We supply club racers who fly first-person-view (FPV) quadcopters on five-inch propellers. We want our own racing quadcopter frame, sold bare: pilots fit their own motors, electronics, camera and battery.

1. Volume: 300 frames a year.
2. Four 127 mm propellers, at least 8 mm between neighbouring tips. The craft must handle alike in pitch and roll.
3. Motors weigh 30 g each and have M3 holes on a 16 mm circle. The clip under the shaft needs a 6 mm hole. Each motor gives 17 N of thrust and 0.2 N m of torque.
4. The frame must survive a 50 N sideways knock at any motor.
5. Circuit boards mount on M3 screws, 20 x 20 mm apart, with 20 mm of clear height above their seats.
6. The camera has a 14 x 14 mm body, an M8 lens and an M2 screw at each side, 2 to 4 mm behind its face. It looks up at 45 degrees.
7. The flat video antenna needs a pocket 10 x 3 mm and 16 mm deep. Its lead and plug need a 3.5 mm passage to the electronics.
8. A 200 g battery hangs underneath on a strap 20 mm wide and pulls with 30 N at full throttle.
9. When the craft lands flat on its back, a replaceable piece must touch before the antenna and camera. It takes 20 N at its tip from the front, rear or side.
10. A broken arm is changed at the trackside with one hex key, leaving the boards and the top of the frame in place.
11. Screws must stay tight in motor vibration.
12. Without the pilot's equipment: at most 75 g, and 185 x 170 x 80 mm.
13. The maker is a small sheet-routing and printing shop working from stock. It has no carbon or glass laminate, its printers take no rubbery plastics, and we will not pay for moulds.

The designer's answer:

**Where the rotors go**

Equal handling in pitch and roll puts the motors on a square. With 127 mm propellers and 8 mm between tips, the side must be at least 135 mm. I take 137 mm, which leaves 10 mm. A larger square only lengthens the arms.

The loads come next. Four motors give 68 N. The craft weighs about 0.45 kg with its equipment, so it accelerates at about 150 m/s², and the 200 g battery pulls back with the 30 N in the brief. Nothing on the frame is driven, so each motor seat has only to carry 17 N, 0.2 N m and the knocks.

A frame cut as one X is light and has few screws, but one broken arm scraps it and every board has to come off. I choose four separate arms clamped between two small plates, with posts and a thin roof above.

**What the arms can be cut from**

Carbon laminate is the obvious sheet, and the shop has none. Aluminium of the same section is stiff, but the four arms hold about 17 cm³, so it would weigh about 46 g against 24 g in phenolic laminate. Those 22 g break the mass limit. At 3 mm it would be light enough, but the arms also space the two plates, and the battery strap has to pass between these, under the 1.65 mm heads of the board screws. Only 1.35 mm would be left for it. Phenolic routes cleanly and is light, so I use it and accept its softness.

Each arm runs 70.9 mm from its post screw to the motor, at 52 degrees to the long axis. The plates' edge is 5.8 mm out from the screw, so 17 N gives 17 x 65.1 = 1,107 N mm there. The arm is 5 mm thick, with a shank 8 mm wide that widens slightly toward the root. The bending stress near the clamp is about 31 MPa, against roughly 100 MPa for the laminate. At 4 mm thick it would be 48 MPa, and the tip would move twice as far.

The sideways knock is harder: 50 N at 63 mm, on a section 8.3 mm wide and 5 mm thick, gives about 55 MPa.

Each motor sits on two of its M3 screws, 16 mm apart. The motor's torque puts 0.2 / 0.016 = 12.5 N on each, so two are enough and the pad stays narrow.

**Holding a root with one and a half screws**

Two full screws in each root would hold it well, but both would have to come out for a repair. Instead, one M3 x 14 screw passes up through the lower plate, arm and upper plate into the post. The two front roots meet on the centre line, and each has half a hole round a shared M3 x 10 screw. The rear pair does the same. To change an arm, the pilot takes out its post screw, slackens the centre screw one turn and draws the arm out sideways. The post still hangs from the roof.

The sideways knock tries to turn the arm about its post screw with 50 x 70.9 = 3,545 N mm. The root resists about 12 mm away, with about 300 N. Either way it bears on the centre screw. One way it also bears on an upright key, 2 mm thick, tenoned into both plates. The key's shoulders are 4.7 mm high, 0.3 mm less than the arm, so the plates close on the arms and not on the key.

The centre plates are 2 mm phenolic. The strap passes between them, front arms on one side and rear arms on the other, where the keys leave 26 mm. Its pull draws the lower plate down, away from the roots, so the heads of the post screws hold it, 50 mm apart. If one side of the plate took all 30 N, 30 x 50 / 4 = 375 N mm on a strip 9.3 mm wide gives 60 MPa.

Six bought M3 press nuts sit in the upper plate: two for the centre screws and four for the boards. The lower plate has 6 mm holes under the board nuts, so the board screws go in from below, heads and all. At 0.6 N m a centre screw pulls with about 1,000 N. The nut's flange spreads this over 9.6 mm², which gives 104 MPa; pressed flat, the laminate takes about 200. A 0.3 mm countersink would cut the ring to 5.7 mm² and raise that to 177 MPa, so these holes stay square and the nut's own taper leads it in.

**The bay and the roof**

Four bought aluminium posts, 5 mm in diameter and 27 mm long, carry a 1.5 mm phenolic roof. The propeller tips pass 4.9 mm from the posts and 3.4 mm from the camera mount's collars.

The three fittings are curved and few, so they are printed. A rubbery plastic would cushion and grip by stretching. The shop can't print one, so I use PA12 from powder and give it slits and ribs that spring.

The camera mount has four slit collars, bored 4.9 mm for the 5 mm posts. It is as high as the posts, so the roof shuts it in. The antenna holder slides over the roof's tail, pinches the sheet between ribs 1.4 mm apart and is trapped by the rear posts and screw heads.

The piece that touches first is a fin, 30 mm high. It stands about 11 mm above the antenna's sleeve, so it still meets the ground before the antenna when the craft comes down up to about 14 degrees tail-low. On two screwed feet alone, a forward knock would prise the feet. A toggle under the tail therefore drops through a slot in the roof and locks with a quarter turn. A 20 N knock at 30 mm then pulls the toggle with 20 x 30 / 16.7 = 36 N, which is 6 MPa in its 2.8 mm stem.

**Leads, assembly and repair**

Motor leads are taped along the arms. The camera's lead leaves through the open back of its mount. The antenna's lead bends down into the bay round a 6 mm radius, and the video transmitter is tied under the roof.

The post screws stand heads down in a nest. The lower plate, keys, arms and upper plate with its nuts go over them, and then the posts screw on. The frame is lifted out for the centre screws, and all six are tightened crosswise. The camera mount goes down the front posts. The roof follows with fin and holder already on it, and four screws close it. Every screw gets medium threadlocker.

**Against the list**

- Propellers: met, 10 mm between tips, on a square layout.
- Motor seats: met, two M3 holes on the 16 mm circle, a 6 mm hole for the clip, and 31 MPa at full thrust against about 100.
- Sideways knock: met by calculation, 55 MPa against about 100; to be tested, since a crash is sharper than a steady push.
- Boards: met. The frame's lowest part over them is the toggle, 22.9 mm above the nuts, where 20 is asked.
- Camera: met, at 45 degrees in a 14.4 mm pocket, with an 11 mm lens bore and slots for screws 2 to 4 mm behind its face. It loads from behind and below, so changing it means taking off the roof and lifting the mount off its posts.
- Antenna: passage met, 3.5 mm. The pocket is 10 x 3 x 16 mm but has round ends, which must be squared unless the buyer confirms a round-edged antenna.
- Battery: met, 26 mm for the 20 mm strap and 60 MPa in the plate, of about 100.
- Landing on its back: the fin touches first. The roof is worst off in a 20 N knock from the front, which presses the fin's tail down with 20 x 30 / 15.1 = 40 N and puts about 60 MPa in the sheet there. The fin itself I estimate at 20 MPa, against 48 for PA12; to be tested.
- Arm change: met, one 2 mm key and two screws, besides the motor's own two.
- Screws staying tight: to be tested, with the preload that is left once the laminate has crept. An arm change needs fresh threadlocker.
- Mass: met by estimate, at most 65 g of the 75 allowed; to be weighed.
- Size: met, 167 x 151 x 69 mm within 185 x 170 x 80.
- Volume and tooling: met, routed sheet and prints without moulds, about 11 routed pieces and 4 prints a working day.

Three weak spots remain. With a modulus of about 8 GPa, an arm bends 2.3 mm at full thrust and rings near 70 Hz with its motor. That is low for a racer's flight controller, and carbon sheet in the same shapes would be the cure. The shop has none, so the buyer must be asked whether it may be bought in. PA12 doesn't cushion, so I expect a 10 cm drop of the loaded craft onto the fin, on a hard floor, to crack the fin or the roof. A bought rubber cap for the fin's tip must be worked out before release. The printed grips are only 0.1 mm tight, about the scatter of the print, so each one is tried on a post or an offcut before it ships, and reprinted tighter if loose.

design.py (build123d, millimetres) builds the pieces and their assembly, and ends with product, the parts list, where each made piece names the folder of its shop programs. Its other words: bodies: what moves as one, the first standing still; joins: how the copies of a body hold; joints: a tree, each at 0 in the pose drawn; after: joints that move first; holds_by: the pair that keeps a setting, or hand, or load; lifted: off the floor for this move; order: each copy with the way it comes from, and how far; show: about six seconds of the product at work; comes_out: pulls right out; yearly: how many are made in a year; spec: the ratings, loads, sizes and flows of such a product; turn: leaves its place by turning.

FILE: design.py
"""Five-inch FPV racing quadcopter frame, as sold: without motors, boards or camera. The nose points to -x."""
import math

from build123d import *


LAMINATE = "phenolic laminate"
PRINT_PLASTIC = "PA12"
LEAD_IN, PRINT_LEAD_IN = 0.3, 0.5  # chamfers where a piece enters a plate or a print
GRIP = 0.1  # the prints' springy jaws are this much closer than what they hold

# Screws: ISO 7380 button heads, M3
M3, M3_PITCH, M3_CORE, M3_CLEAR = 3, 0.5, 2.5, 3.1
HEAD_D, HEAD_H, HEAD_RIM, HEAD_TOP_D, HEAD_DOME_R = 5.7, 1.65, 0.25, 2.5, 3.2
SOCKET_AF, SOCKET_DEPTH, TIP_CHAMFER = 2, 1.1, 0.35
CENTRE_SCREW_L = 10  # its tip shows in the nut
POST_SCREW_L, FIN_SCREW_L, TOP_SCREW_L = 14, 10, 8
PRINT_CLEAR, HEAD_ROOM_D = 3.4, 6.2  # for an M3 shank and its head in a print
NUT_D, NUT_H, NUT_EDGE_R = 5.5, 1.2, 0.3
NUT_HOLE_D, NUT_SHANK_L = 4.2, 1.9
NUT_SHANK_D = 4.25  # drawn plain; its knurl stands 0.3 over the hole and cuts its own grooves
TAPER_L, TAPER_ANGLE = 0.4, 20  # lead-in on the ends of nuts and posts, and in the mouths of their threads
TAPER_W = TAPER_L * math.tan(math.radians(TAPER_ANGLE))

# Layout
MOTOR_PITCH = 137  # true X, 194 on the diagonal
STACK_PITCH = 20  # 20 x 20 M3 board stack
POST_X, POST_Y = 25, 12.5
CENTRE_SCREW_X = 22
KEY_X = 14
ARM_T, PLATE_T, TOP_T = 5, 2, 1.5
POST_D, POST_L = 5, 27

LOWER_Z = HEAD_H
ARM_Z = LOWER_Z + PLATE_T
UPPER_Z = ARM_Z + ARM_T
DECK_Z = UPPER_Z + PLATE_T
TOP_Z = DECK_Z + POST_L
ROOF_Z = TOP_Z + TOP_T

POSTS = [(x, y) for x in (-POST_X, POST_X) for y in (-POST_Y, POST_Y)]
FRONT_POSTS, REAR_POSTS = POSTS[:2], POSTS[2:]
STACK = [(x * STACK_PITCH / 2, y * STACK_PITCH / 2) for x in (-1, 1) for y in (-1, 1)]
CENTRE_SCREWS = [(-CENTRE_SCREW_X, 0), (CENTRE_SCREW_X, 0)]
KEYS = [(-KEY_X, 0), (KEY_X, 0)]

# Arm: x runs from the post screw to the motor. Outlines are corners (x, y, radius).
ARM_ANGLE = math.degrees(math.atan2(MOTOR_PITCH / 2 - POST_Y, MOTOR_PITCH / 2 - POST_X))
ARM_L = math.hypot(MOTOR_PITCH / 2 - POST_X, MOTOR_PITCH / 2 - POST_Y)
SHANK_W = 8
MOTOR_SCREW_PITCH, MOTOR_SCREW_ANGLE, MOTOR_BORE = 16, -45, 6  # two of the four M3 holes of a 2207 motor
PAD = [(-5.5, -SHANK_W / 2, 50), (8.5, -10.8, 3), (13.6, -9.7, 1.8), (7.5, -1.5, 25), (5, 6, 4), (-6.5, 9, 3), (-12.8, SHANK_W / 2, 8)]  # from the motor axis
FLARE_OUT, FLARE_IN = (8, -SHANK_W / 2, 40), (18, SHANK_W / 2, 100)  # where the shank starts to widen toward the root
ROOT_GAP = 0.2  # between neighbouring roots
ROOT = [(19, 12.5, 20), (KEY_X + PLATE_T / 2, 6, 2), (KEY_X + PLATE_T / 2, ROOT_GAP / 2, 0.8), (28.8, ROOT_GAP / 2, 0.8), (29.2, 7, 12), (30.7, 12.5, 12)]  # from the frame's centre

# Centre plates: a quarter of each outline
CORNER_LOBE = [(29.3, 6, 15), (31.5, 14.5, 5), (26, 19.3, 5)]
UPPER_EDGE = [(28.8, 0, 30), *CORNER_LOBE, (16.5, 12, 7), (10, 14.8, 6), (4, 12.2, 12)]
LOWER_EDGE = [(28.8, 0, 30), *CORNER_LOBE, (17, 15.4, 12), (10, 17, 9), (3.5, 14.4, 10)]
OPENING = [(10.5, 0, 2.5), (6, 5.8, 4), (0, 5, 12)]
STACK_ACCESS_D = 6  # passes the heads of the stack screws
KEY_SLOT_W, KEY_SLOT_L = PLATE_T + 0.2, 10.2  # in the lower plate
KEY_SLOT_R = 0.65  # the cutter's corner

# Arm key: stands on edge between the plates, a tenon in each
KEY_L = 13
KEY_TENON_L, KEY_TENON_H = 9, 1.7
KEY_RELIEF_D, KEY_CORNER_R = 1.4, 0.4
KEY_PLAY = 0.3  # lower than the thinnest arm, so that the plates close on the arms

# Top plate: half of the outline and of the windows
EAR_R = 3
TOP_EDGE = [(-25.2, 0, 25), (-POST_X - 3.4, 12.8, EAR_R), (-POST_X - 0.8, 16, EAR_R), (-19.5, 14, 10), (-13.5, 15.5, 14), (-4, 14.1, 40), (6.5, 15.5, 20),
            (12, 14.4, 20), (19.5, 14.4, 8), (POST_X + 2.5, 16, EAR_R), (POST_X + 3.4, 10.7, EAR_R), (20, 5.5, 15), (14.3, 0, 3)]  # inside the antenna holder
FRONT_WINDOW = [(-18.5, 7.2, 1), (-6.7, 7.2, 1.5), (-4.9, 9, 1.2), (-4.9, 11.3, 1), (-14.5, 11.3, 6), (-18.5, 9.9, 1)]
REAR_WINDOW = [(-1.8, 3.3, 0.9), (3.7, 3.3, 3), (7.3, 6.8, 5), (12.8, 6.8, 0.9), (12.8, 9.7, 1.5), (10, 11.3, 5), (1.8, 11.3, 3), (-1.8, 5.9, 2)]
MID_SLOT_X, MID_SLOT_L, MID_SLOT_W, MID_SLOT_R = -11.2, 8, 3.2, 0.9
TIE_SLOT_X, TIE_SLOT_Y, TIE_SLOT_L, TIE_SLOT_W = 11.7, 3.2, 4, 1.4

# Post: a stock knurled standoff
POST_THREAD_L, POST_DRILL_L = 8, 10.5
POST_PLAIN_L, KNURL_COUNT, KNURL_ROWS = 1.5, 10, 19
KNURL_W, KNURL_L, KNURL_DEPTH = 1.1, 1.7, 0.25  # diamonds between the plain ends, drawn as sunk ones

# Camera mount: z from the upper plate; depths run back along the lens axis from the hood's rim
CAMERA_TILT = 45
LENS_X, LENS_Z = -36.1, 22.1
HOOD_D, LENS_D, HOOD_L, HOOD_RIM_R = 14.5, 11, 4.5, 0.7
HOUSING_ROWS = [(1, 14.2, 14.2, 7), (2.2, 14.8, 14.8, 7.1), (3.4, 16.4, 16.4, 6.7), (4.7, 18.6, 19, 4.9), (6, 20, 20.2, 3)]  # depth, width, height, radius
CAMERA_W, CAMERA_POCKET, POCKET_DEPTH, POCKET_MOUTH_DEPTH = 14, 14.4, 6, 12.5  # for a 14 x 14 nano camera with an M8 lens
POCKET_RIB_Y, POCKET_RIB_R = 4, 0.6  # ribs in the pocket's roof and floor pinch the camera
SIDE_SCREW_DEPTH, SIDE_SCREW_TRAVEL = 9, 2  # slots, for cameras that are tapped 2 to 4 behind their face
SIDE_SCREW_D, SIDE_SCREW_HEAD_D, SIDE_SCREW_SEAT_Y = 2.4, 4.3, 8.6  # the camera's M2 screws
COLLAR_D, COLLAR_H = 8, 6
COLLAR_WAIST = [(17, 5, 0), (9.8, 6.8, 4), (9.8, POST_L - COLLAR_H, 0), (17, POST_L - COLLAR_H, 0)]  # y, z, radius: what lies open between the collars
COLLAR_BORE, COLLAR_OVAL = POST_D - GRIP, 0.2  # tight fore and aft, and drawn out toward the housing for the posts' spacing
COLLAR_SLIT_Y, COLLAR_SLIT_W = 11.4, 0.6  # a nylon collar springs open where a TPU one stretches
POST_ROOM_D = 5.4  # between the collars
MOUNT_H = POST_L  # the top plate closes on it
MOUNT_BACK_X = -21.5
LEG_ROWS = [(6.5, 9.9, 9.6), (14, 10.4, 13.6), (20, 10.6, 16.1), (25, 10.6, 16.2)]  # depth, drop below the lens axis, outer y
LEG_R, LEG_KNEE, LEG_KNEE_R, LEG_TOP = 2.8, 5.2, 3.5, (-1, 9.2)
# height, x in the middle, x at the shoulder, x and y on the collar
BROW_ROWS = [(MOUNT_H - COLLAR_H, -31.8, -32, -28.4, 13.5), (MOUNT_H, -26.6, -27.4, -28.4, 11.6)]
BROW_R, BROW_SHOULDER_Y, BROW_SHOULDER_R, BROW_BACK_Y = 20, 7.5, 4, 11.5
FLOOR_END_X, FLOOR_END_H = -25.6, 4  # the pocket's floor stops short of the centre nut

# Fin: z from the top plate
FOOT_H, FOOT_D, FOOT_EDGE_R = 3, 6.6, 0.4
FIN_TAIL_X, FIN_EDGE_R = -9.9, 0.5
FIN_WAIST = 0.4  # the flank is halfway down to the tail's width at this share of the chord
# A haunch runs from each foot up into the blade: distance from the screw, inner and outer side, height, edge radius
HAUNCH_ROWS = [(0, -3.1, 3.1, 2.7, 0.5), (3, -3.1, 2.7, 3.1, 0.7), (6, -2.9, 1.9, 3.9, 1.4), (9, -2.7, 1.2, 4.6, 1.6), (13, -2.2, 0.3, 5, 1.1)]
HAUNCH_ANGLE = -42
# height, x of the hollow, x of the ridge, its inner and outer y, y at the tail
FIN_ROWS = [(0, -15.2, -24.2, 8.4, 12.2, 2.6), (4, -15.2, -21.8, 6.1, 9.8, 2.1), (8, -15.2, -19.7, 4.3, 7.7, 1.9), (13, -15.1, -18.1, 3, 6, 1.8),
            (19, -15, -16.9, 2.1, 4.7, 1.7), (25, -14.9, -15.9, 1.3, 3.4, 1.6), (30.2, -14.7, -15, 0.6, 2, 1.5)]
FIN_SIDE = [(-30, 0, 0), (-14.8, 29.8, 2.5), (-9.7, 30.1, 1), (-9.7, 0, 0)]  # rounds the tip
# A toggle under the tail drops through the top plate's slot and locks with a quarter turn, so that a knock doesn't prise the feet
TOGGLE_X, TOGGLE_STEM_D, TOGGLE_PLAY = -11.6, 2.8, 0.3
TOGGLE_L, TOGGLE_W, TOGGLE_H, TOGGLE_R = 6.6, 2.9, 2.6, 0.9

# Antenna holder: z from the top plate's underside
SKIN, SLOT_PLAY = 1.3, 0.2
PINCH_Y, PINCH_W, PINCH_FROM, PINCH_TO, PINCH_RAMP = 11.8, 1.2, 14.8, 21, 1  # a rib on each skin pinches the plate
WING_X, WING_Y, WING_INNER_Y, WING_EDGE_R = 10.5, 17, 15.8, 0.5
WING = [(20.2, 0, 20), (20, 5.4, 2), (WING_X, 15.4, 0.6), (WING_X, WING_Y, 0.6), (20.3, WING_Y, 0.8), (22.6, 10.8, 1), (25.8, 9.9, 1), (27.8, 3, 4)]
NECK_ROWS = [(-SKIN - SLOT_PLAY, 21.5, 28.2, 12), (2.5, 21, 32, 10.4), (5, 21.4, 34.4, 7.8), (7.5, 23, 36.5, 5.8)]  # height, from x, to x, width
SADDLE_ROWS = [(2.6, 20.5, 25.8, 18), (3.6, 20.7, 27, 13), (5.4, 20.8, 28.6, 8.6), (9, 20.9, 29, 5.8)]  # blends the wings into the sleeve
SLEEVE_LEAN, SLEEVE_X = 45, 21.5
SLEEVE_W, SLEEVE_T, SLEEVE_START, SLEEVE_END, SLEEVE_R = 13.6, 7, 4, 21.3, 1.8
SLEEVE_WINDOW_AT, SLEEVE_WINDOW_L, SLEEVE_WINDOW_W, SLEEVE_WINDOW_R = 12.5, 12, 6.8, 1
ANTENNA_W, ANTENNA_T, ANTENNA_L, COAX_D = 10, 3, 16, 3.5  # for a flat 5.8 GHz antenna, tied in through the window, and its lead with the U.FL plug on
COAX_BEND_AT, COAX_BEND_R = 3.5, 6

ON_FLOOR = (Align.CENTER, Align.CENTER, Align.MIN)


def outline(corners):
    """A polygon whose corners (x, y, radius) are rounded."""
    with BuildSketch(mode=Mode.PRIVATE) as shape:
        turn = sum(a[0] * b[1] - b[0] * a[1] for a, b in zip(corners, corners[1:] + corners[:1]))
        Polygon(*[(x, y) for x, y, _ in corners][::1 if turn > 0 else -1], align=None)
        for x, y, radius in corners:
            if radius:
                fillet(shape.vertices().sort_by_distance((x, y, 0))[0], radius)
    return shape.sketch


def both_sides(half):
    """Corners at +y, and their mirror images."""
    return half + [(x, -y, r) for x, y, r in reversed(half) if y]


def four_ways(quarter):
    """Corners from the +x axis round to the +y axis, and their mirror images."""
    return both_sides(quarter + [(-x, y, r) for x, y, r in reversed(quarter) if x])


def on_arm(x, y):
    """A point of the frame, as it lies on the rear right arm."""
    point = Vector(x - POST_X, y - POST_Y).rotate(Axis.Z, -ARM_ANGLE)
    return point.X, point.Y


MOTOR_SCREWS = [(ARM_L + r * math.cos(math.radians(MOTOR_SCREW_ANGLE)), r * math.sin(math.radians(MOTOR_SCREW_ANGLE))) for r in (-MOTOR_SCREW_PITCH / 2, MOTOR_SCREW_PITCH / 2)]
ROOT_SCREWS = [(0, 0), on_arm(CENTRE_SCREW_X, 0)]  # a hole for the post screw, half a hole for the centre screw


def lead_ins(points, hole_d, z, way):
    """Countersinks for holes in the face at z, which looks up (1) or down (-1)."""
    with BuildPart(mode=Mode.PRIVATE) as cones:
        with Locations(*[Plane((x, y, z), z_dir=(0, 0, -way)) for x, y in points]):
            Cone(hole_d / 2 + LEAD_IN, hole_d / 2 - LEAD_IN, 2 * LEAD_IN, align=ON_FLOOR)
    return cones.part


def make_arm():
    corners = [FLARE_OUT, *[(ARM_L + x, y, r) for x, y, r in PAD], FLARE_IN, *[(*on_arm(x, y), r) for x, y, r in ROOT]]
    with BuildPart() as arm:
        extrude(outline(corners), amount=ARM_T)
        with Locations(*ROOT_SCREWS, *MOTOR_SCREWS):
            Hole(M3_CLEAR / 2)
        with Locations((ARM_L, 0)):
            Hole(MOTOR_BORE / 2)
        for z, way in ((0, -1), (ARM_T, 1)):
            add(lead_ins(ROOT_SCREWS, M3_CLEAR, z, way), mode=Mode.SUBTRACT)
    return arm.part


def centre_plate(edge, stack_hole_d, centre_hole_d, inner_z):
    """The two plates that clamp the arms differ in their side edges and nut holes. The keys enter the face at inner_z, the screws the underside."""
    with BuildPart(mode=Mode.PRIVATE) as plate:
        extrude(outline(four_ways(edge)), amount=PLATE_T)
        extrude(outline(four_ways(OPENING)), amount=PLATE_T, mode=Mode.SUBTRACT)
        with BuildSketch():
            with Locations(*KEYS):
                RectangleRounded(KEY_SLOT_W, KEY_SLOT_L, KEY_SLOT_R)
        extrude(amount=PLATE_T, mode=Mode.SUBTRACT)
        chamfer(plate.edges(Select.LAST).filter_by_position(Axis.Z, inner_z - LEAD_IN, inner_z + LEAD_IN), LEAD_IN)
        with Locations(*POSTS):
            Hole(M3_CLEAR / 2)
        with Locations(*STACK):
            Hole(stack_hole_d / 2)
        with Locations(*CENTRE_SCREWS):
            Hole(centre_hole_d / 2)
        add(lead_ins(POSTS, M3_CLEAR, 0, -1), mode=Mode.SUBTRACT)
    return plate.part


def make_lower_plate():
    with BuildPart() as plate:
        add(centre_plate(LOWER_EDGE, STACK_ACCESS_D, M3_CLEAR, PLATE_T))
        add(lead_ins(CENTRE_SCREWS, M3_CLEAR, 0, -1), mode=Mode.SUBTRACT)
    return plate.part


def make_upper_plate():
    """The nut holes keep a square mouth, on which the flanges bear; each nut's own taper leads it in."""
    with BuildPart() as plate:
        add(centre_plate(UPPER_EDGE, NUT_HOLE_D, NUT_HOLE_D, 0))
    return plate.part


def make_arm_key():
    body_h = ARM_T - KEY_PLAY
    with BuildPart() as key:
        with BuildSketch():
            RectangleRounded(KEY_L, body_h, KEY_CORNER_R)
            RectangleRounded(KEY_TENON_L, ARM_T + 2 * KEY_TENON_H, KEY_CORNER_R)
            with GridLocations(KEY_TENON_L + KEY_RELIEF_D, body_h, 2, 2):
                Circle(KEY_RELIEF_D / 2, mode=Mode.SUBTRACT)
        extrude(amount=PLATE_T)
    return key.part


def make_top_plate():
    with BuildPart() as plate:
        extrude(outline(both_sides(TOP_EDGE)), amount=TOP_T)
        for window in (FRONT_WINDOW, REAR_WINDOW):
            for side in (1, -1):
                extrude(outline([(x, side * y, r) for x, y, r in window]), amount=TOP_T, mode=Mode.SUBTRACT)
        with BuildSketch():
            with Locations((MID_SLOT_X, 0)):
                RectangleRounded(MID_SLOT_L, MID_SLOT_W, MID_SLOT_R)
            with Locations((TIE_SLOT_X, TIE_SLOT_Y), (TIE_SLOT_X, -TIE_SLOT_Y)):
                SlotOverall(TIE_SLOT_L, TIE_SLOT_W)
        extrude(amount=TOP_T, mode=Mode.SUBTRACT)
        with Locations(*POSTS):
            Hole(M3_CLEAR / 2)
        add(lead_ins(POSTS, M3_CLEAR, TOP_T, 1), mode=Mode.SUBTRACT)
    return plate.part


def make_post():
    row = (POST_L - 2 * POST_PLAIN_L) / (KNURL_ROWS + 1)
    with BuildPart() as diamond:
        loft([Plane.YZ.offset(POST_D / 2) * outline([(-KNURL_W / 2, 0, 0), (0, -KNURL_L / 2, 0), (KNURL_W / 2, 0, 0), (0, KNURL_L / 2, 0)]), Vertex(POST_D / 2 - KNURL_DEPTH, 0, 0)])
    with BuildPart() as post:
        with BuildSketch(Plane.XZ):
            Polygon((0, POST_DRILL_L), (M3_CORE / 2, POST_DRILL_L), (M3_CORE / 2, POST_THREAD_L), (M3 / 2, POST_THREAD_L), (M3 / 2, TAPER_L), (M3 / 2 + TAPER_W, 0),
                    (POST_D / 2 - TAPER_W, 0), (POST_D / 2, TAPER_L), (POST_D / 2, POST_L / 2), (0, POST_L / 2), align=None)
        revolve(axis=Axis.Z)
        mirror(about=Plane.XY.offset(POST_L / 2))
        with Locations(*[Location((0, 0, POST_PLAIN_L + n * row), 180 * n / KNURL_COUNT) for n in range(1, KNURL_ROWS + 1)]):
            with PolarLocations(0, KNURL_COUNT):
                add(diamond.part, mode=Mode.SUBTRACT)
    return post.part


def make_camera_mount():
    tilt = math.radians(CAMERA_TILT)
    rim = Plane((LENS_X, 0, LENS_Z), x_dir=(0, 1, 0), z_dir=(math.cos(tilt), 0, -math.sin(tilt)))
    depth, width, height, radius = HOUSING_ROWS[-1]
    with BuildPart() as mount:
        # Hood, and the housing that swells from it
        with BuildSketch(rim):
            Circle(HOOD_D / 2)
        extrude(amount=HOOD_L)
        fillet(mount.faces().sort_by(Axis(rim.origin, rim.z_dir))[0].edges(), HOOD_RIM_R)
        for at, *size in HOUSING_ROWS:
            with BuildSketch(rim.offset(at)):
                RectangleRounded(*size)
        loft()
        with BuildSketch(rim.offset(depth)):
            RectangleRounded(width, height, radius)
        extrude(amount=POST_L)
        # Brow to the upper collars, legs to the lower ones
        loft([Plane.XY.offset(z) * outline(both_sides([(middle, 0, BROW_R), (shoulder, BROW_SHOULDER_Y, BROW_SHOULDER_R), (x, y, 0), (-POST_X, POST_Y, 0), (MOUNT_BACK_X, BROW_BACK_Y, 0)]))
              for z, middle, shoulder, x, y in BROW_ROWS])
        with BuildPart():
            loft([Plane(rim.offset(at).origin, -rim.y_dir, rim.z_dir) * outline(both_sides([(drop, y, LEG_R), (LEG_KNEE, y, LEG_KNEE_R), (*LEG_TOP, 0)])) for at, drop, y in LEG_ROWS])
            split(bisect_by=Plane.YZ.offset(-POST_X), keep=Keep.BOTTOM)
        split(bisect_by=Plane.XY)
        split(bisect_by=Plane.YZ.offset(MOUNT_BACK_X), keep=Keep.BOTTOM)
        # Collars; the lower ones sweep up into the housing's sides
        with BuildPart():
            with Locations(FRONT_POSTS[1]):
                Cylinder(COLLAR_D / 2, MOUNT_H, align=ON_FLOOR)
            extrude(Plane.YZ.offset(-POST_X) * outline(COLLAR_WAIST), amount=COLLAR_D, both=True, mode=Mode.SUBTRACT)
            mirror(about=Plane.XZ)
        # Their bores, each with a lead-in below and a slit behind
        with BuildPart(mode=Mode.SUBTRACT):
            with BuildSketch():
                with Locations((-POST_X, POST_Y + (GRIP - COLLAR_OVAL) / 2)):
                    SlotCenterToCenter(COLLAR_OVAL, COLLAR_BORE, rotation=90)
                with Locations((-POST_X, COLLAR_SLIT_Y)):
                    Rectangle(COLLAR_D, COLLAR_SLIT_W, align=(Align.MIN, Align.CENTER))
            extrude(amount=MOUNT_H)
            with Locations((-POST_X, POST_Y, COLLAR_H)):
                Cylinder(POST_ROOM_D / 2, MOUNT_H - 2 * COLLAR_H, align=ON_FLOOR)
            with Locations((-POST_X, POST_Y, 0), (-POST_X, POST_Y, MOUNT_H - COLLAR_H)):
                Cone(COLLAR_BORE / 2 + PRINT_LEAD_IN, COLLAR_BORE / 2 - PRINT_LEAD_IN, 2 * PRINT_LEAD_IN, align=ON_FLOOR)
            mirror(about=Plane.XZ)
        # Lens bore, and the camera's ribbed pocket with its wider mouth
        with BuildSketch(rim):
            Circle(LENS_D / 2)
        extrude(amount=POCKET_DEPTH, mode=Mode.SUBTRACT)
        with BuildSketch(rim.offset(POCKET_DEPTH)):
            Rectangle(CAMERA_POCKET, CAMERA_POCKET)
            with GridLocations(2 * POCKET_RIB_Y, CAMERA_W - GRIP + 2 * POCKET_RIB_R, 2, 2):
                Circle(POCKET_RIB_R, mode=Mode.SUBTRACT)
        extrude(amount=POST_L, mode=Mode.SUBTRACT)
        mouth = CAMERA_POCKET + 2 * PRINT_LEAD_IN
        for at, size in ((POCKET_MOUTH_DEPTH - 2 * PRINT_LEAD_IN, mouth - 4 * PRINT_LEAD_IN), (POCKET_MOUTH_DEPTH, mouth), (2 * POST_L, mouth)):
            with BuildSketch(rim.offset(at)):
                Rectangle(size, size)
        loft(ruled=True, mode=Mode.SUBTRACT)
        # Slots for the side screws, and room for the centre nut
        for side in (1, -1):
            seat = Plane(rim.offset(SIDE_SCREW_DEPTH).origin + (0, side * SIDE_SCREW_SEAT_Y, 0), x_dir=rim.z_dir, z_dir=(0, side, 0))
            with BuildSketch(seat):
                SlotCenterToCenter(SIDE_SCREW_TRAVEL, SIDE_SCREW_HEAD_D)
            extrude(amount=POST_Y, mode=Mode.SUBTRACT)
            with BuildSketch(seat):
                SlotCenterToCenter(SIDE_SCREW_TRAVEL, SIDE_SCREW_D)
            extrude(amount=-SIDE_SCREW_SEAT_Y, mode=Mode.SUBTRACT)
        with BuildSketch():
            with Locations((FLOOR_END_X, 0)):
                Rectangle(mouth, mouth, align=(Align.MIN, Align.CENTER))
        extrude(amount=FLOOR_END_H, mode=Mode.SUBTRACT)
    return mount.part


def fin_section(z, hollow, ridge, inner, outer, tail):
    """An arrowhead, hollow in front, whose two ridges run down to the front screws."""
    flank = (ridge + FIN_WAIST * (FIN_TAIL_X - ridge), (outer + tail) / 2, 3 * outer)
    return Plane.XY.offset(z) * outline(both_sides([(hollow, 0, inner / 2), (ridge, inner, FIN_EDGE_R), (ridge, outer, FIN_EDGE_R), flank, (FIN_TAIL_X, tail, FIN_EDGE_R)]))


def make_fin():
    foot = Location((*FRONT_POSTS[1], 0), HAUNCH_ANGLE)
    with BuildPart() as fin:
        loft([fin_section(*row) for row in FIN_ROWS])
        extrude(Plane.XZ * outline(FIN_SIDE), amount=2 * POST_Y, both=True, mode=Mode.INTERSECT)
        with BuildPart():
            with Locations(foot):
                Cylinder(FOOT_D / 2, FOOT_H, align=ON_FLOOR)
            fillet(edges().group_by(Axis.Z)[-1], FOOT_EDGE_R)
            loft([foot * (Plane.YZ.offset(at) * outline([(inner, 0, 0), (outer, 0, 0), (outer, top, r), (inner, top, r)])) for at, inner, outer, top, r in HAUNCH_ROWS])
            mirror(about=Plane.XZ)
        with Locations(*[(x, y, FOOT_H) for x, y in FRONT_POSTS]):
            Cylinder(HEAD_ROOM_D / 2, POST_L, align=ON_FLOOR, mode=Mode.SUBTRACT)
            Hole(PRINT_CLEAR / 2)
        add(lead_ins(FRONT_POSTS, PRINT_CLEAR, FOOT_H, 1), mode=Mode.SUBTRACT)
        # Toggle
        with BuildPart():
            with BuildSketch(Plane.XY.offset(-TOP_T - TOGGLE_PLAY)):
                with Locations((TOGGLE_X, 0)):
                    RectangleRounded(TOGGLE_W, TOGGLE_L, TOGGLE_R)
            extrude(amount=-TOGGLE_H)
            chamfer(edges().filter_by(Plane.XY), LEAD_IN)
            with Locations((TOGGLE_X, 0, -TOP_T - TOGGLE_H / 2)):
                Cylinder(TOGGLE_STEM_D / 2, TOP_T + TOGGLE_H, align=ON_FLOOR)
    return fin.part


def make_antenna_holder():
    lean = math.radians(SLEEVE_LEAN)
    foot = Plane((SLEEVE_X, 0, TOP_T), x_dir=(0, 1, 0), z_dir=(math.sin(lean), 0, math.cos(lean)))
    window, bend = foot.offset(SLEEVE_WINDOW_AT), foot.offset(COAX_BEND_AT).origin
    ear, flank, notch = ((x + SLOT_PLAY, y, r) for x, y, r in TOP_EDGE[-3:])
    legs = outline(both_sides([(0, WING_INNER_Y, 0), (ear[0], WING_INNER_Y, 0), (*ear[:2], 0), flank, notch]))
    with BuildPart() as holder:
        # Sleeve on its neck
        with Locations(foot.offset((SLEEVE_START + SLEEVE_END) / 2)):
            Box(SLEEVE_T, SLEEVE_W, SLEEVE_END - SLEEVE_START)
        fillet(holder.edges(), SLEEVE_R)
        with BuildSketch(Plane(window.origin, x_dir=foot.z_dir, z_dir=foot.x_dir)) as opening:
            RectangleRounded(SLEEVE_WINDOW_L, SLEEVE_WINDOW_W, SLEEVE_WINDOW_R)
        extrude(amount=SLEEVE_T, both=True, mode=Mode.SUBTRACT)
        fillet(holder.edges(Select.LAST).filter_by(Plane.XZ), WING_EDGE_R)
        for rows in (NECK_ROWS, SADDLE_ROWS):
            for z, front, back, width in rows:
                with BuildSketch(Plane.XY.offset(z)):
                    with Locations(((front + back) / 2, 0)):
                        RectangleRounded(back - front, width, SLEEVE_R)
            loft()
        # Wings, slotted for the two legs of the top plate; the neck lies in the notch between these
        with BuildPart() as wings:
            extrude(Plane.XY.offset(-SKIN - SLOT_PLAY) * outline(both_sides(WING)), amount=TOP_T + 2 * (SKIN + SLOT_PLAY))
            fillet(wings.edges().group_by(Axis.Z)[-1], WING_EDGE_R)
        extrude(Plane.XY.offset(-SLOT_PLAY) * legs, amount=TOP_T + 2 * SLOT_PLAY, mode=Mode.SUBTRACT)
        with BuildPart():
            with BuildSketch(Plane.XZ.offset(-PINCH_Y)):
                Polygon((PINCH_FROM, -2 * SLOT_PLAY), (PINCH_TO, -2 * SLOT_PLAY), (PINCH_TO, GRIP / 2), (PINCH_FROM + PINCH_RAMP, GRIP / 2), align=None)
            extrude(amount=PINCH_W / 2, both=True)
            mirror(about=Plane.XY.offset(TOP_T / 2))
            mirror(about=Plane.XZ)
        # Lead-in along the slots' mouths
        root, tip = (Vector(x, y, TOP_T / 2) for x, y, _ in WING[1:3])
        flare = (TOP_T / 2 + SLOT_PLAY + PRINT_LEAD_IN) * math.sqrt(2)
        with BuildPart(mode=Mode.SUBTRACT):
            with BuildSketch(Plane((root + tip) / 2, x_dir=(0, 0, 1), z_dir=tip - root)):
                Rectangle(flare, flare, rotation=45)
            extrude(amount=(tip - root).length / 2 + flare, both=True)
            extrude(legs, amount=2 * (TOP_T + SKIN), both=True, mode=Mode.INTERSECT)
            mirror(about=Plane.XZ)
        with Locations(*REAR_POSTS):
            Hole(HEAD_ROOM_D / 2)
        # Window, antenna pocket and the curved way for its lead down into the bay
        extrude(opening.sketch, amount=SLEEVE_T, both=True, mode=Mode.SUBTRACT)
        with BuildSketch(foot.offset(SLEEVE_END)):
            SlotOverall(ANTENNA_W, ANTENNA_T, rotation=90)
        extrude(amount=-ANTENNA_L, mode=Mode.SUBTRACT)
        with BuildLine():
            FilletPolyline(window.origin, bend, bend - (0, 0, ANTENNA_L), radius=COAX_BEND_R)
        with BuildSketch(window):
            Circle(COAX_D / 2)
        sweep(mode=Mode.SUBTRACT)
    return holder.part


def make_screw(length):
    with BuildPart() as screw:
        with BuildSketch(Plane.XZ):
            with BuildLine():
                Polyline((HEAD_TOP_D / 2, HEAD_H), (0, HEAD_H), (0, -length), (M3 / 2 - TIP_CHAMFER, -length), (M3 / 2, TIP_CHAMFER - length), (M3 / 2, 0), (HEAD_D / 2, 0), (HEAD_D / 2, HEAD_RIM))
                RadiusArc((HEAD_D / 2, HEAD_RIM), (HEAD_TOP_D / 2, HEAD_H), -HEAD_DOME_R)
            make_face()
        revolve(axis=Axis.Z)
        with BuildSketch(Plane.XY.offset(HEAD_H)):
            RegularPolygon(SOCKET_AF / 2, 6, major_radius=False)
        extrude(amount=-SOCKET_DEPTH, mode=Mode.SUBTRACT)
    return screw.part


def make_press_nut():
    bore, shank = M3 / 2, NUT_SHANK_D / 2
    with BuildPart() as nut:
        with BuildSketch(Plane.XZ):
            add(outline([(bore + TAPER_W, -NUT_SHANK_L, 0), (shank - TAPER_W, -NUT_SHANK_L, 0), (shank, TAPER_L - NUT_SHANK_L, 0), (shank, 0, 0), (NUT_D / 2, 0, 0),
                         (NUT_D / 2, NUT_H, NUT_EDGE_R), (bore + TAPER_W, NUT_H, 0), (bore, NUT_H - TAPER_L, 0), (bore, TAPER_L - NUT_SHANK_L, 0)]))
        revolve(axis=Axis.Z)
    return nut.part


def arm_place(sx, sy):
    """Two arms lie face up, the other two are turned over."""
    heading = math.degrees(math.atan2(sy * math.sin(math.radians(ARM_ANGLE)), sx * math.cos(math.radians(ARM_ANGLE))))
    if sx == sy:
        return Location((sx * POST_X, sy * POST_Y, ARM_Z), heading)
    return Location((sx * POST_X, sy * POST_Y, UPPER_Z), heading) * Rot(180, 0, 0)


if __name__ == "__main__":
    arm, key, post, nut = make_arm(), make_arm_key(), make_post(), make_press_nut()
    post_screw, centre_screw, fin_screw, top_screw = (make_screw(length) for length in (POST_SCREW_L, CENTRE_SCREW_L, FIN_SCREW_L, TOP_SCREW_L))
    assembly = Compound(children=[
        Location((0, 0, LOWER_Z)) * make_lower_plate(),  # Lower plate-1
        *[Location((x - PLATE_T / 2, y, ARM_Z + (ARM_T - KEY_PLAY) / 2), (90, 90, 0)) * key for x, y in KEYS],  # Arm key
        *[arm_place(sx, sy) * arm for sx in (-1, 1) for sy in (-1, 1)],  # Arm
        Location((0, 0, UPPER_Z)) * make_upper_plate(),  # Upper plate-1
        *[Location((x, y, DECK_Z)) * nut for x, y in CENTRE_SCREWS + STACK],  # Press nut
        *[Location((x, y, LOWER_Z), (180, 0, 0)) * centre_screw for x, y in CENTRE_SCREWS],  # Centre screw
        *[Location((x, y, LOWER_Z), (180, 0, 0)) * post_screw for x, y in POSTS],  # Post screw
        *[Location((x, y, DECK_Z)) * post for x, y in POSTS],  # Post
        Location((0, 0, DECK_Z)) * make_camera_mount(),  # Camera mount-1
        Location((0, 0, TOP_Z)) * make_top_plate(),  # Top plate-1
        Location((0, 0, TOP_Z)) * make_antenna_holder(),  # Antenna holder-1
        Location((0, 0, ROOF_Z)) * make_fin(),  # Fin-1
        *[Location((x, y, ROOF_Z + FOOT_H)) * fin_screw for x, y in FRONT_POSTS],  # Fin screw
        *[Location((x, y, ROOF_Z)) * top_screw for x, y in REAR_POSTS],  # Top screw
    ])

CORNERS = ["front left", "front right", "rear left", "rear right"]
MOTORS = [[math.copysign(MOTOR_PITCH / 2, x), math.copysign(MOTOR_PITCH / 2, y), UPPER_Z] for x, y in POSTS]
THRUST = 17  # N, a 2207 motor on six cells with a 127 propeller, at full throttle
BATTERY_PULL = 30  # N, a pack of 200 g on its strap at full throttle
ARM_KNOCK, PRINT_KNOCK = 50, 20  # N
UNSCREW, ARM_DRAW = 360 * POST_SCREW_L / M3_PITCH, 25
CARBON, YELLOW, BLACK_STEEL = "#3c3d3c plastic", "#fad81e plastic", "blackened steel"
product = {
    "name": "Five-inch FPV racing quadcopter frame",
    "yearly": 300,
    "pieces": {
        "Lower plate": {"folder": "lower_plate", "material": LAMINATE, "finish": CARBON},
        "Upper plate": {"folder": "upper_plate", "material": LAMINATE, "finish": CARBON},
        "Top plate": {"folder": "top_plate", "material": LAMINATE, "finish": CARBON},
        "Arm": {"folder": "arm", "material": LAMINATE, "finish": CARBON},
        "Arm key": {"folder": "arm_key", "material": LAMINATE, "finish": CARBON},
        "Post": {"bought": f"knurled round standoff M3 x {POST_L}, female-female, outside {POST_D}, aluminium, black anodised", "material": "aluminium 6061-T6", "finish": "black anodised", "grams": 1,
                 "threads": [{"male": False, "d": M3, "pitch": M3_PITCH, "from": [0, 0, 0], "to": [0, 0, POST_THREAD_L]},
                             {"male": False, "d": M3, "pitch": M3_PITCH, "from": [0, 0, POST_L], "to": [0, 0, POST_L - POST_THREAD_L]}]},
        "Camera mount": {"folder": "camera_mount", "material": PRINT_PLASTIC, "finish": YELLOW},
        "Fin": {"folder": "fin", "material": PRINT_PLASTIC, "finish": YELLOW},
        "Antenna holder": {"folder": "antenna_holder", "material": PRINT_PLASTIC, "finish": YELLOW},
        "Press nut": {"bought": "knurled press nut M3 for 2 mm carbon plate, hole 4.2, flange 5.5", "material": "steel", "finish": BLACK_STEEL, "grams": 0.25,
                      "threads": [{"male": False, "d": M3, "pitch": M3_PITCH, "from": [0, 0, NUT_H], "to": [0, 0, -NUT_SHANK_L]}]},
        "Post screw": {"bought": f"ISO7380 M3x{POST_SCREW_L}", "finish": BLACK_STEEL},
        "Centre screw": {"bought": f"ISO7380 M3x{CENTRE_SCREW_L}", "finish": BLACK_STEEL},
        "Fin screw": {"bought": f"ISO7380 M3x{FIN_SCREW_L}", "finish": BLACK_STEEL},
        "Top screw": {"bought": f"ISO7380 M3x{TOP_SCREW_L}", "finish": BLACK_STEEL},
    },
    "bodies": {"frame": [], **{f"{corner} arm": [f"Arm-{n}"] for n, corner in enumerate(CORNERS, 1)}, **{f"{corner} screw": [f"Post screw-{n}"] for n, corner in enumerate(CORNERS, 1)}},
    "joins": [*[[f"Press nut-{n}", "Upper plate-1", "press"] for n in range(1, 7)],
              *[["Camera mount-1", f"Post-{n}", "press"] for n in (1, 2)], ["Antenna holder-1", "Top plate-1", "press"]],
    # The frame has no driven axis; these joints are for repair by hand. An arm's post screw comes out, and its root draws sideways off the centre screw.
    "joints": [joint for n, (corner, (x, y)) in enumerate(zip(CORNERS, POSTS), 1) for joint in (
        {"name": f"{corner} screw", "type": "screw", "on": "frame", "moves": f"{corner} screw", "at": [x, y, LOWER_Z], "axis": [0, 0, -1],
         "pitch": M3_PITCH, "range": [0, UNSCREW], "comes_out": True, "lifted": True},
        {"name": f"{corner} arm change", "type": "slide", "on": "frame", "moves": f"{corner} arm", "at": [x, y, ARM_Z + ARM_T / 2], "axis": [0, y / POST_Y, 0],
         "range": [0, ARM_DRAW], "after": {f"{corner} screw": UNSCREW}, "comes_out": True, "lifted": True, "holds_by": [f"Post screw-{n}", f"Arm-{n}"]})],
    # Arms are changed across a diagonal, so that two screws always hold the posts and the top plate.
    "show": [{"move": {f"{corner} {joint}": to for corner in pair}, "seconds": 0.8}
             for pair in (("rear left", "front right"), ("front left", "rear right"))
             for joint, to in (("screw", UNSCREW), ("arm change", ARM_DRAW), ("arm change", 0), ("screw", 0))],
    "spec": {"grams": 65,
             "size": [167, 151, 69],
             "mates": [["Upper plate-1", f"holes {STACK_PITCH}"]],
             "loads": [*[{"on": f"Arm-{n}", "newtons": THRUST, "way": [0, 0, 1], "at": motor} for n, motor in enumerate(MOTORS, 1)],
                       {"on": "Arm-1", "newtons": ARM_KNOCK, "way": [math.sin(math.radians(ARM_ANGLE)), -math.cos(math.radians(ARM_ANGLE)), 0], "at": MOTORS[0]},
                       {"on": "Lower plate-1", "newtons": BATTERY_PULL, "way": [0, 0, -1], "at": [0, STACK_PITCH / 2, ARM_Z]},
                       *[{"on": "Fin-1", "newtons": PRINT_KNOCK, "way": way, "at": [FIN_TAIL_X, 0, ROOF_Z + FIN_ROWS[-1][0]]} for way in ([1, 0, 0], [-1, 0, 0], [0, 1, 0])]]},
    # The post screws stand on four hex bits in a nest, which has a rest under each motor pad; they pilot the plates and arms, and each root is clocked by its key.
    # With the posts on, the frame is lifted out for the centre screws, and all six are tightened crosswise to 0.6 N m; the fin's screws are only snug.
    "order": [
        {"put": [f"Post screw-{n}" for n in range(1, 5)]},
        {"put": ["Lower plate-1"], "from": [0, 0, 1], "travel": 18},
        {"put": ["Arm key-1", "Arm key-2"], "from": [0, 0, 1], "travel": 10},
        *[{"put": [f"Arm-{n}" for n in diagonal], "from": [0, 0, 1], "travel": 15} for diagonal in ((1, 4), (2, 3))],
        {"group": "deck", "steps": [{"put": ["Upper plate-1"]}, {"put": [f"Press nut-{n}" for n in range(1, 7)], "from": [0, 0, 1], "travel": 8}]},
        {"put": ["@deck"], "from": [0, 0, 1], "travel": 15},
        {"put": [f"Post-{n}" for n in range(1, 5)], "from": [0, 0, 1], "travel": 15},
        {"put": ["Centre screw-1", "Centre screw-2"], "from": [0, 0, -1], "travel": 15},
        {"put": ["Camera mount-1"], "from": [0, 0, 1], "travel": 35},
        {"group": "roof", "steps": [{"put": ["Top plate-1"]},
                                    {"put": ["Fin-1"], "turn": {"at": [TOGGLE_X, 0, ROOF_Z], "axis": [0, 0, 1], "angle": 90}, "from": [0, 0, 1], "travel": 10},
                                    {"put": ["Antenna holder-1"], "from": [1, 0, 0], "travel": 25}]},
        {"put": ["@roof"], "from": [0, 0, 1], "travel": 15},
        {"put": ["Top screw-1", "Top screw-2"], "from": [0, 0, 1], "travel": 12},
        {"put": ["Fin screw-1", "Fin screw-2"], "from": [0, 0, 1], "travel": 15},
    ],
}
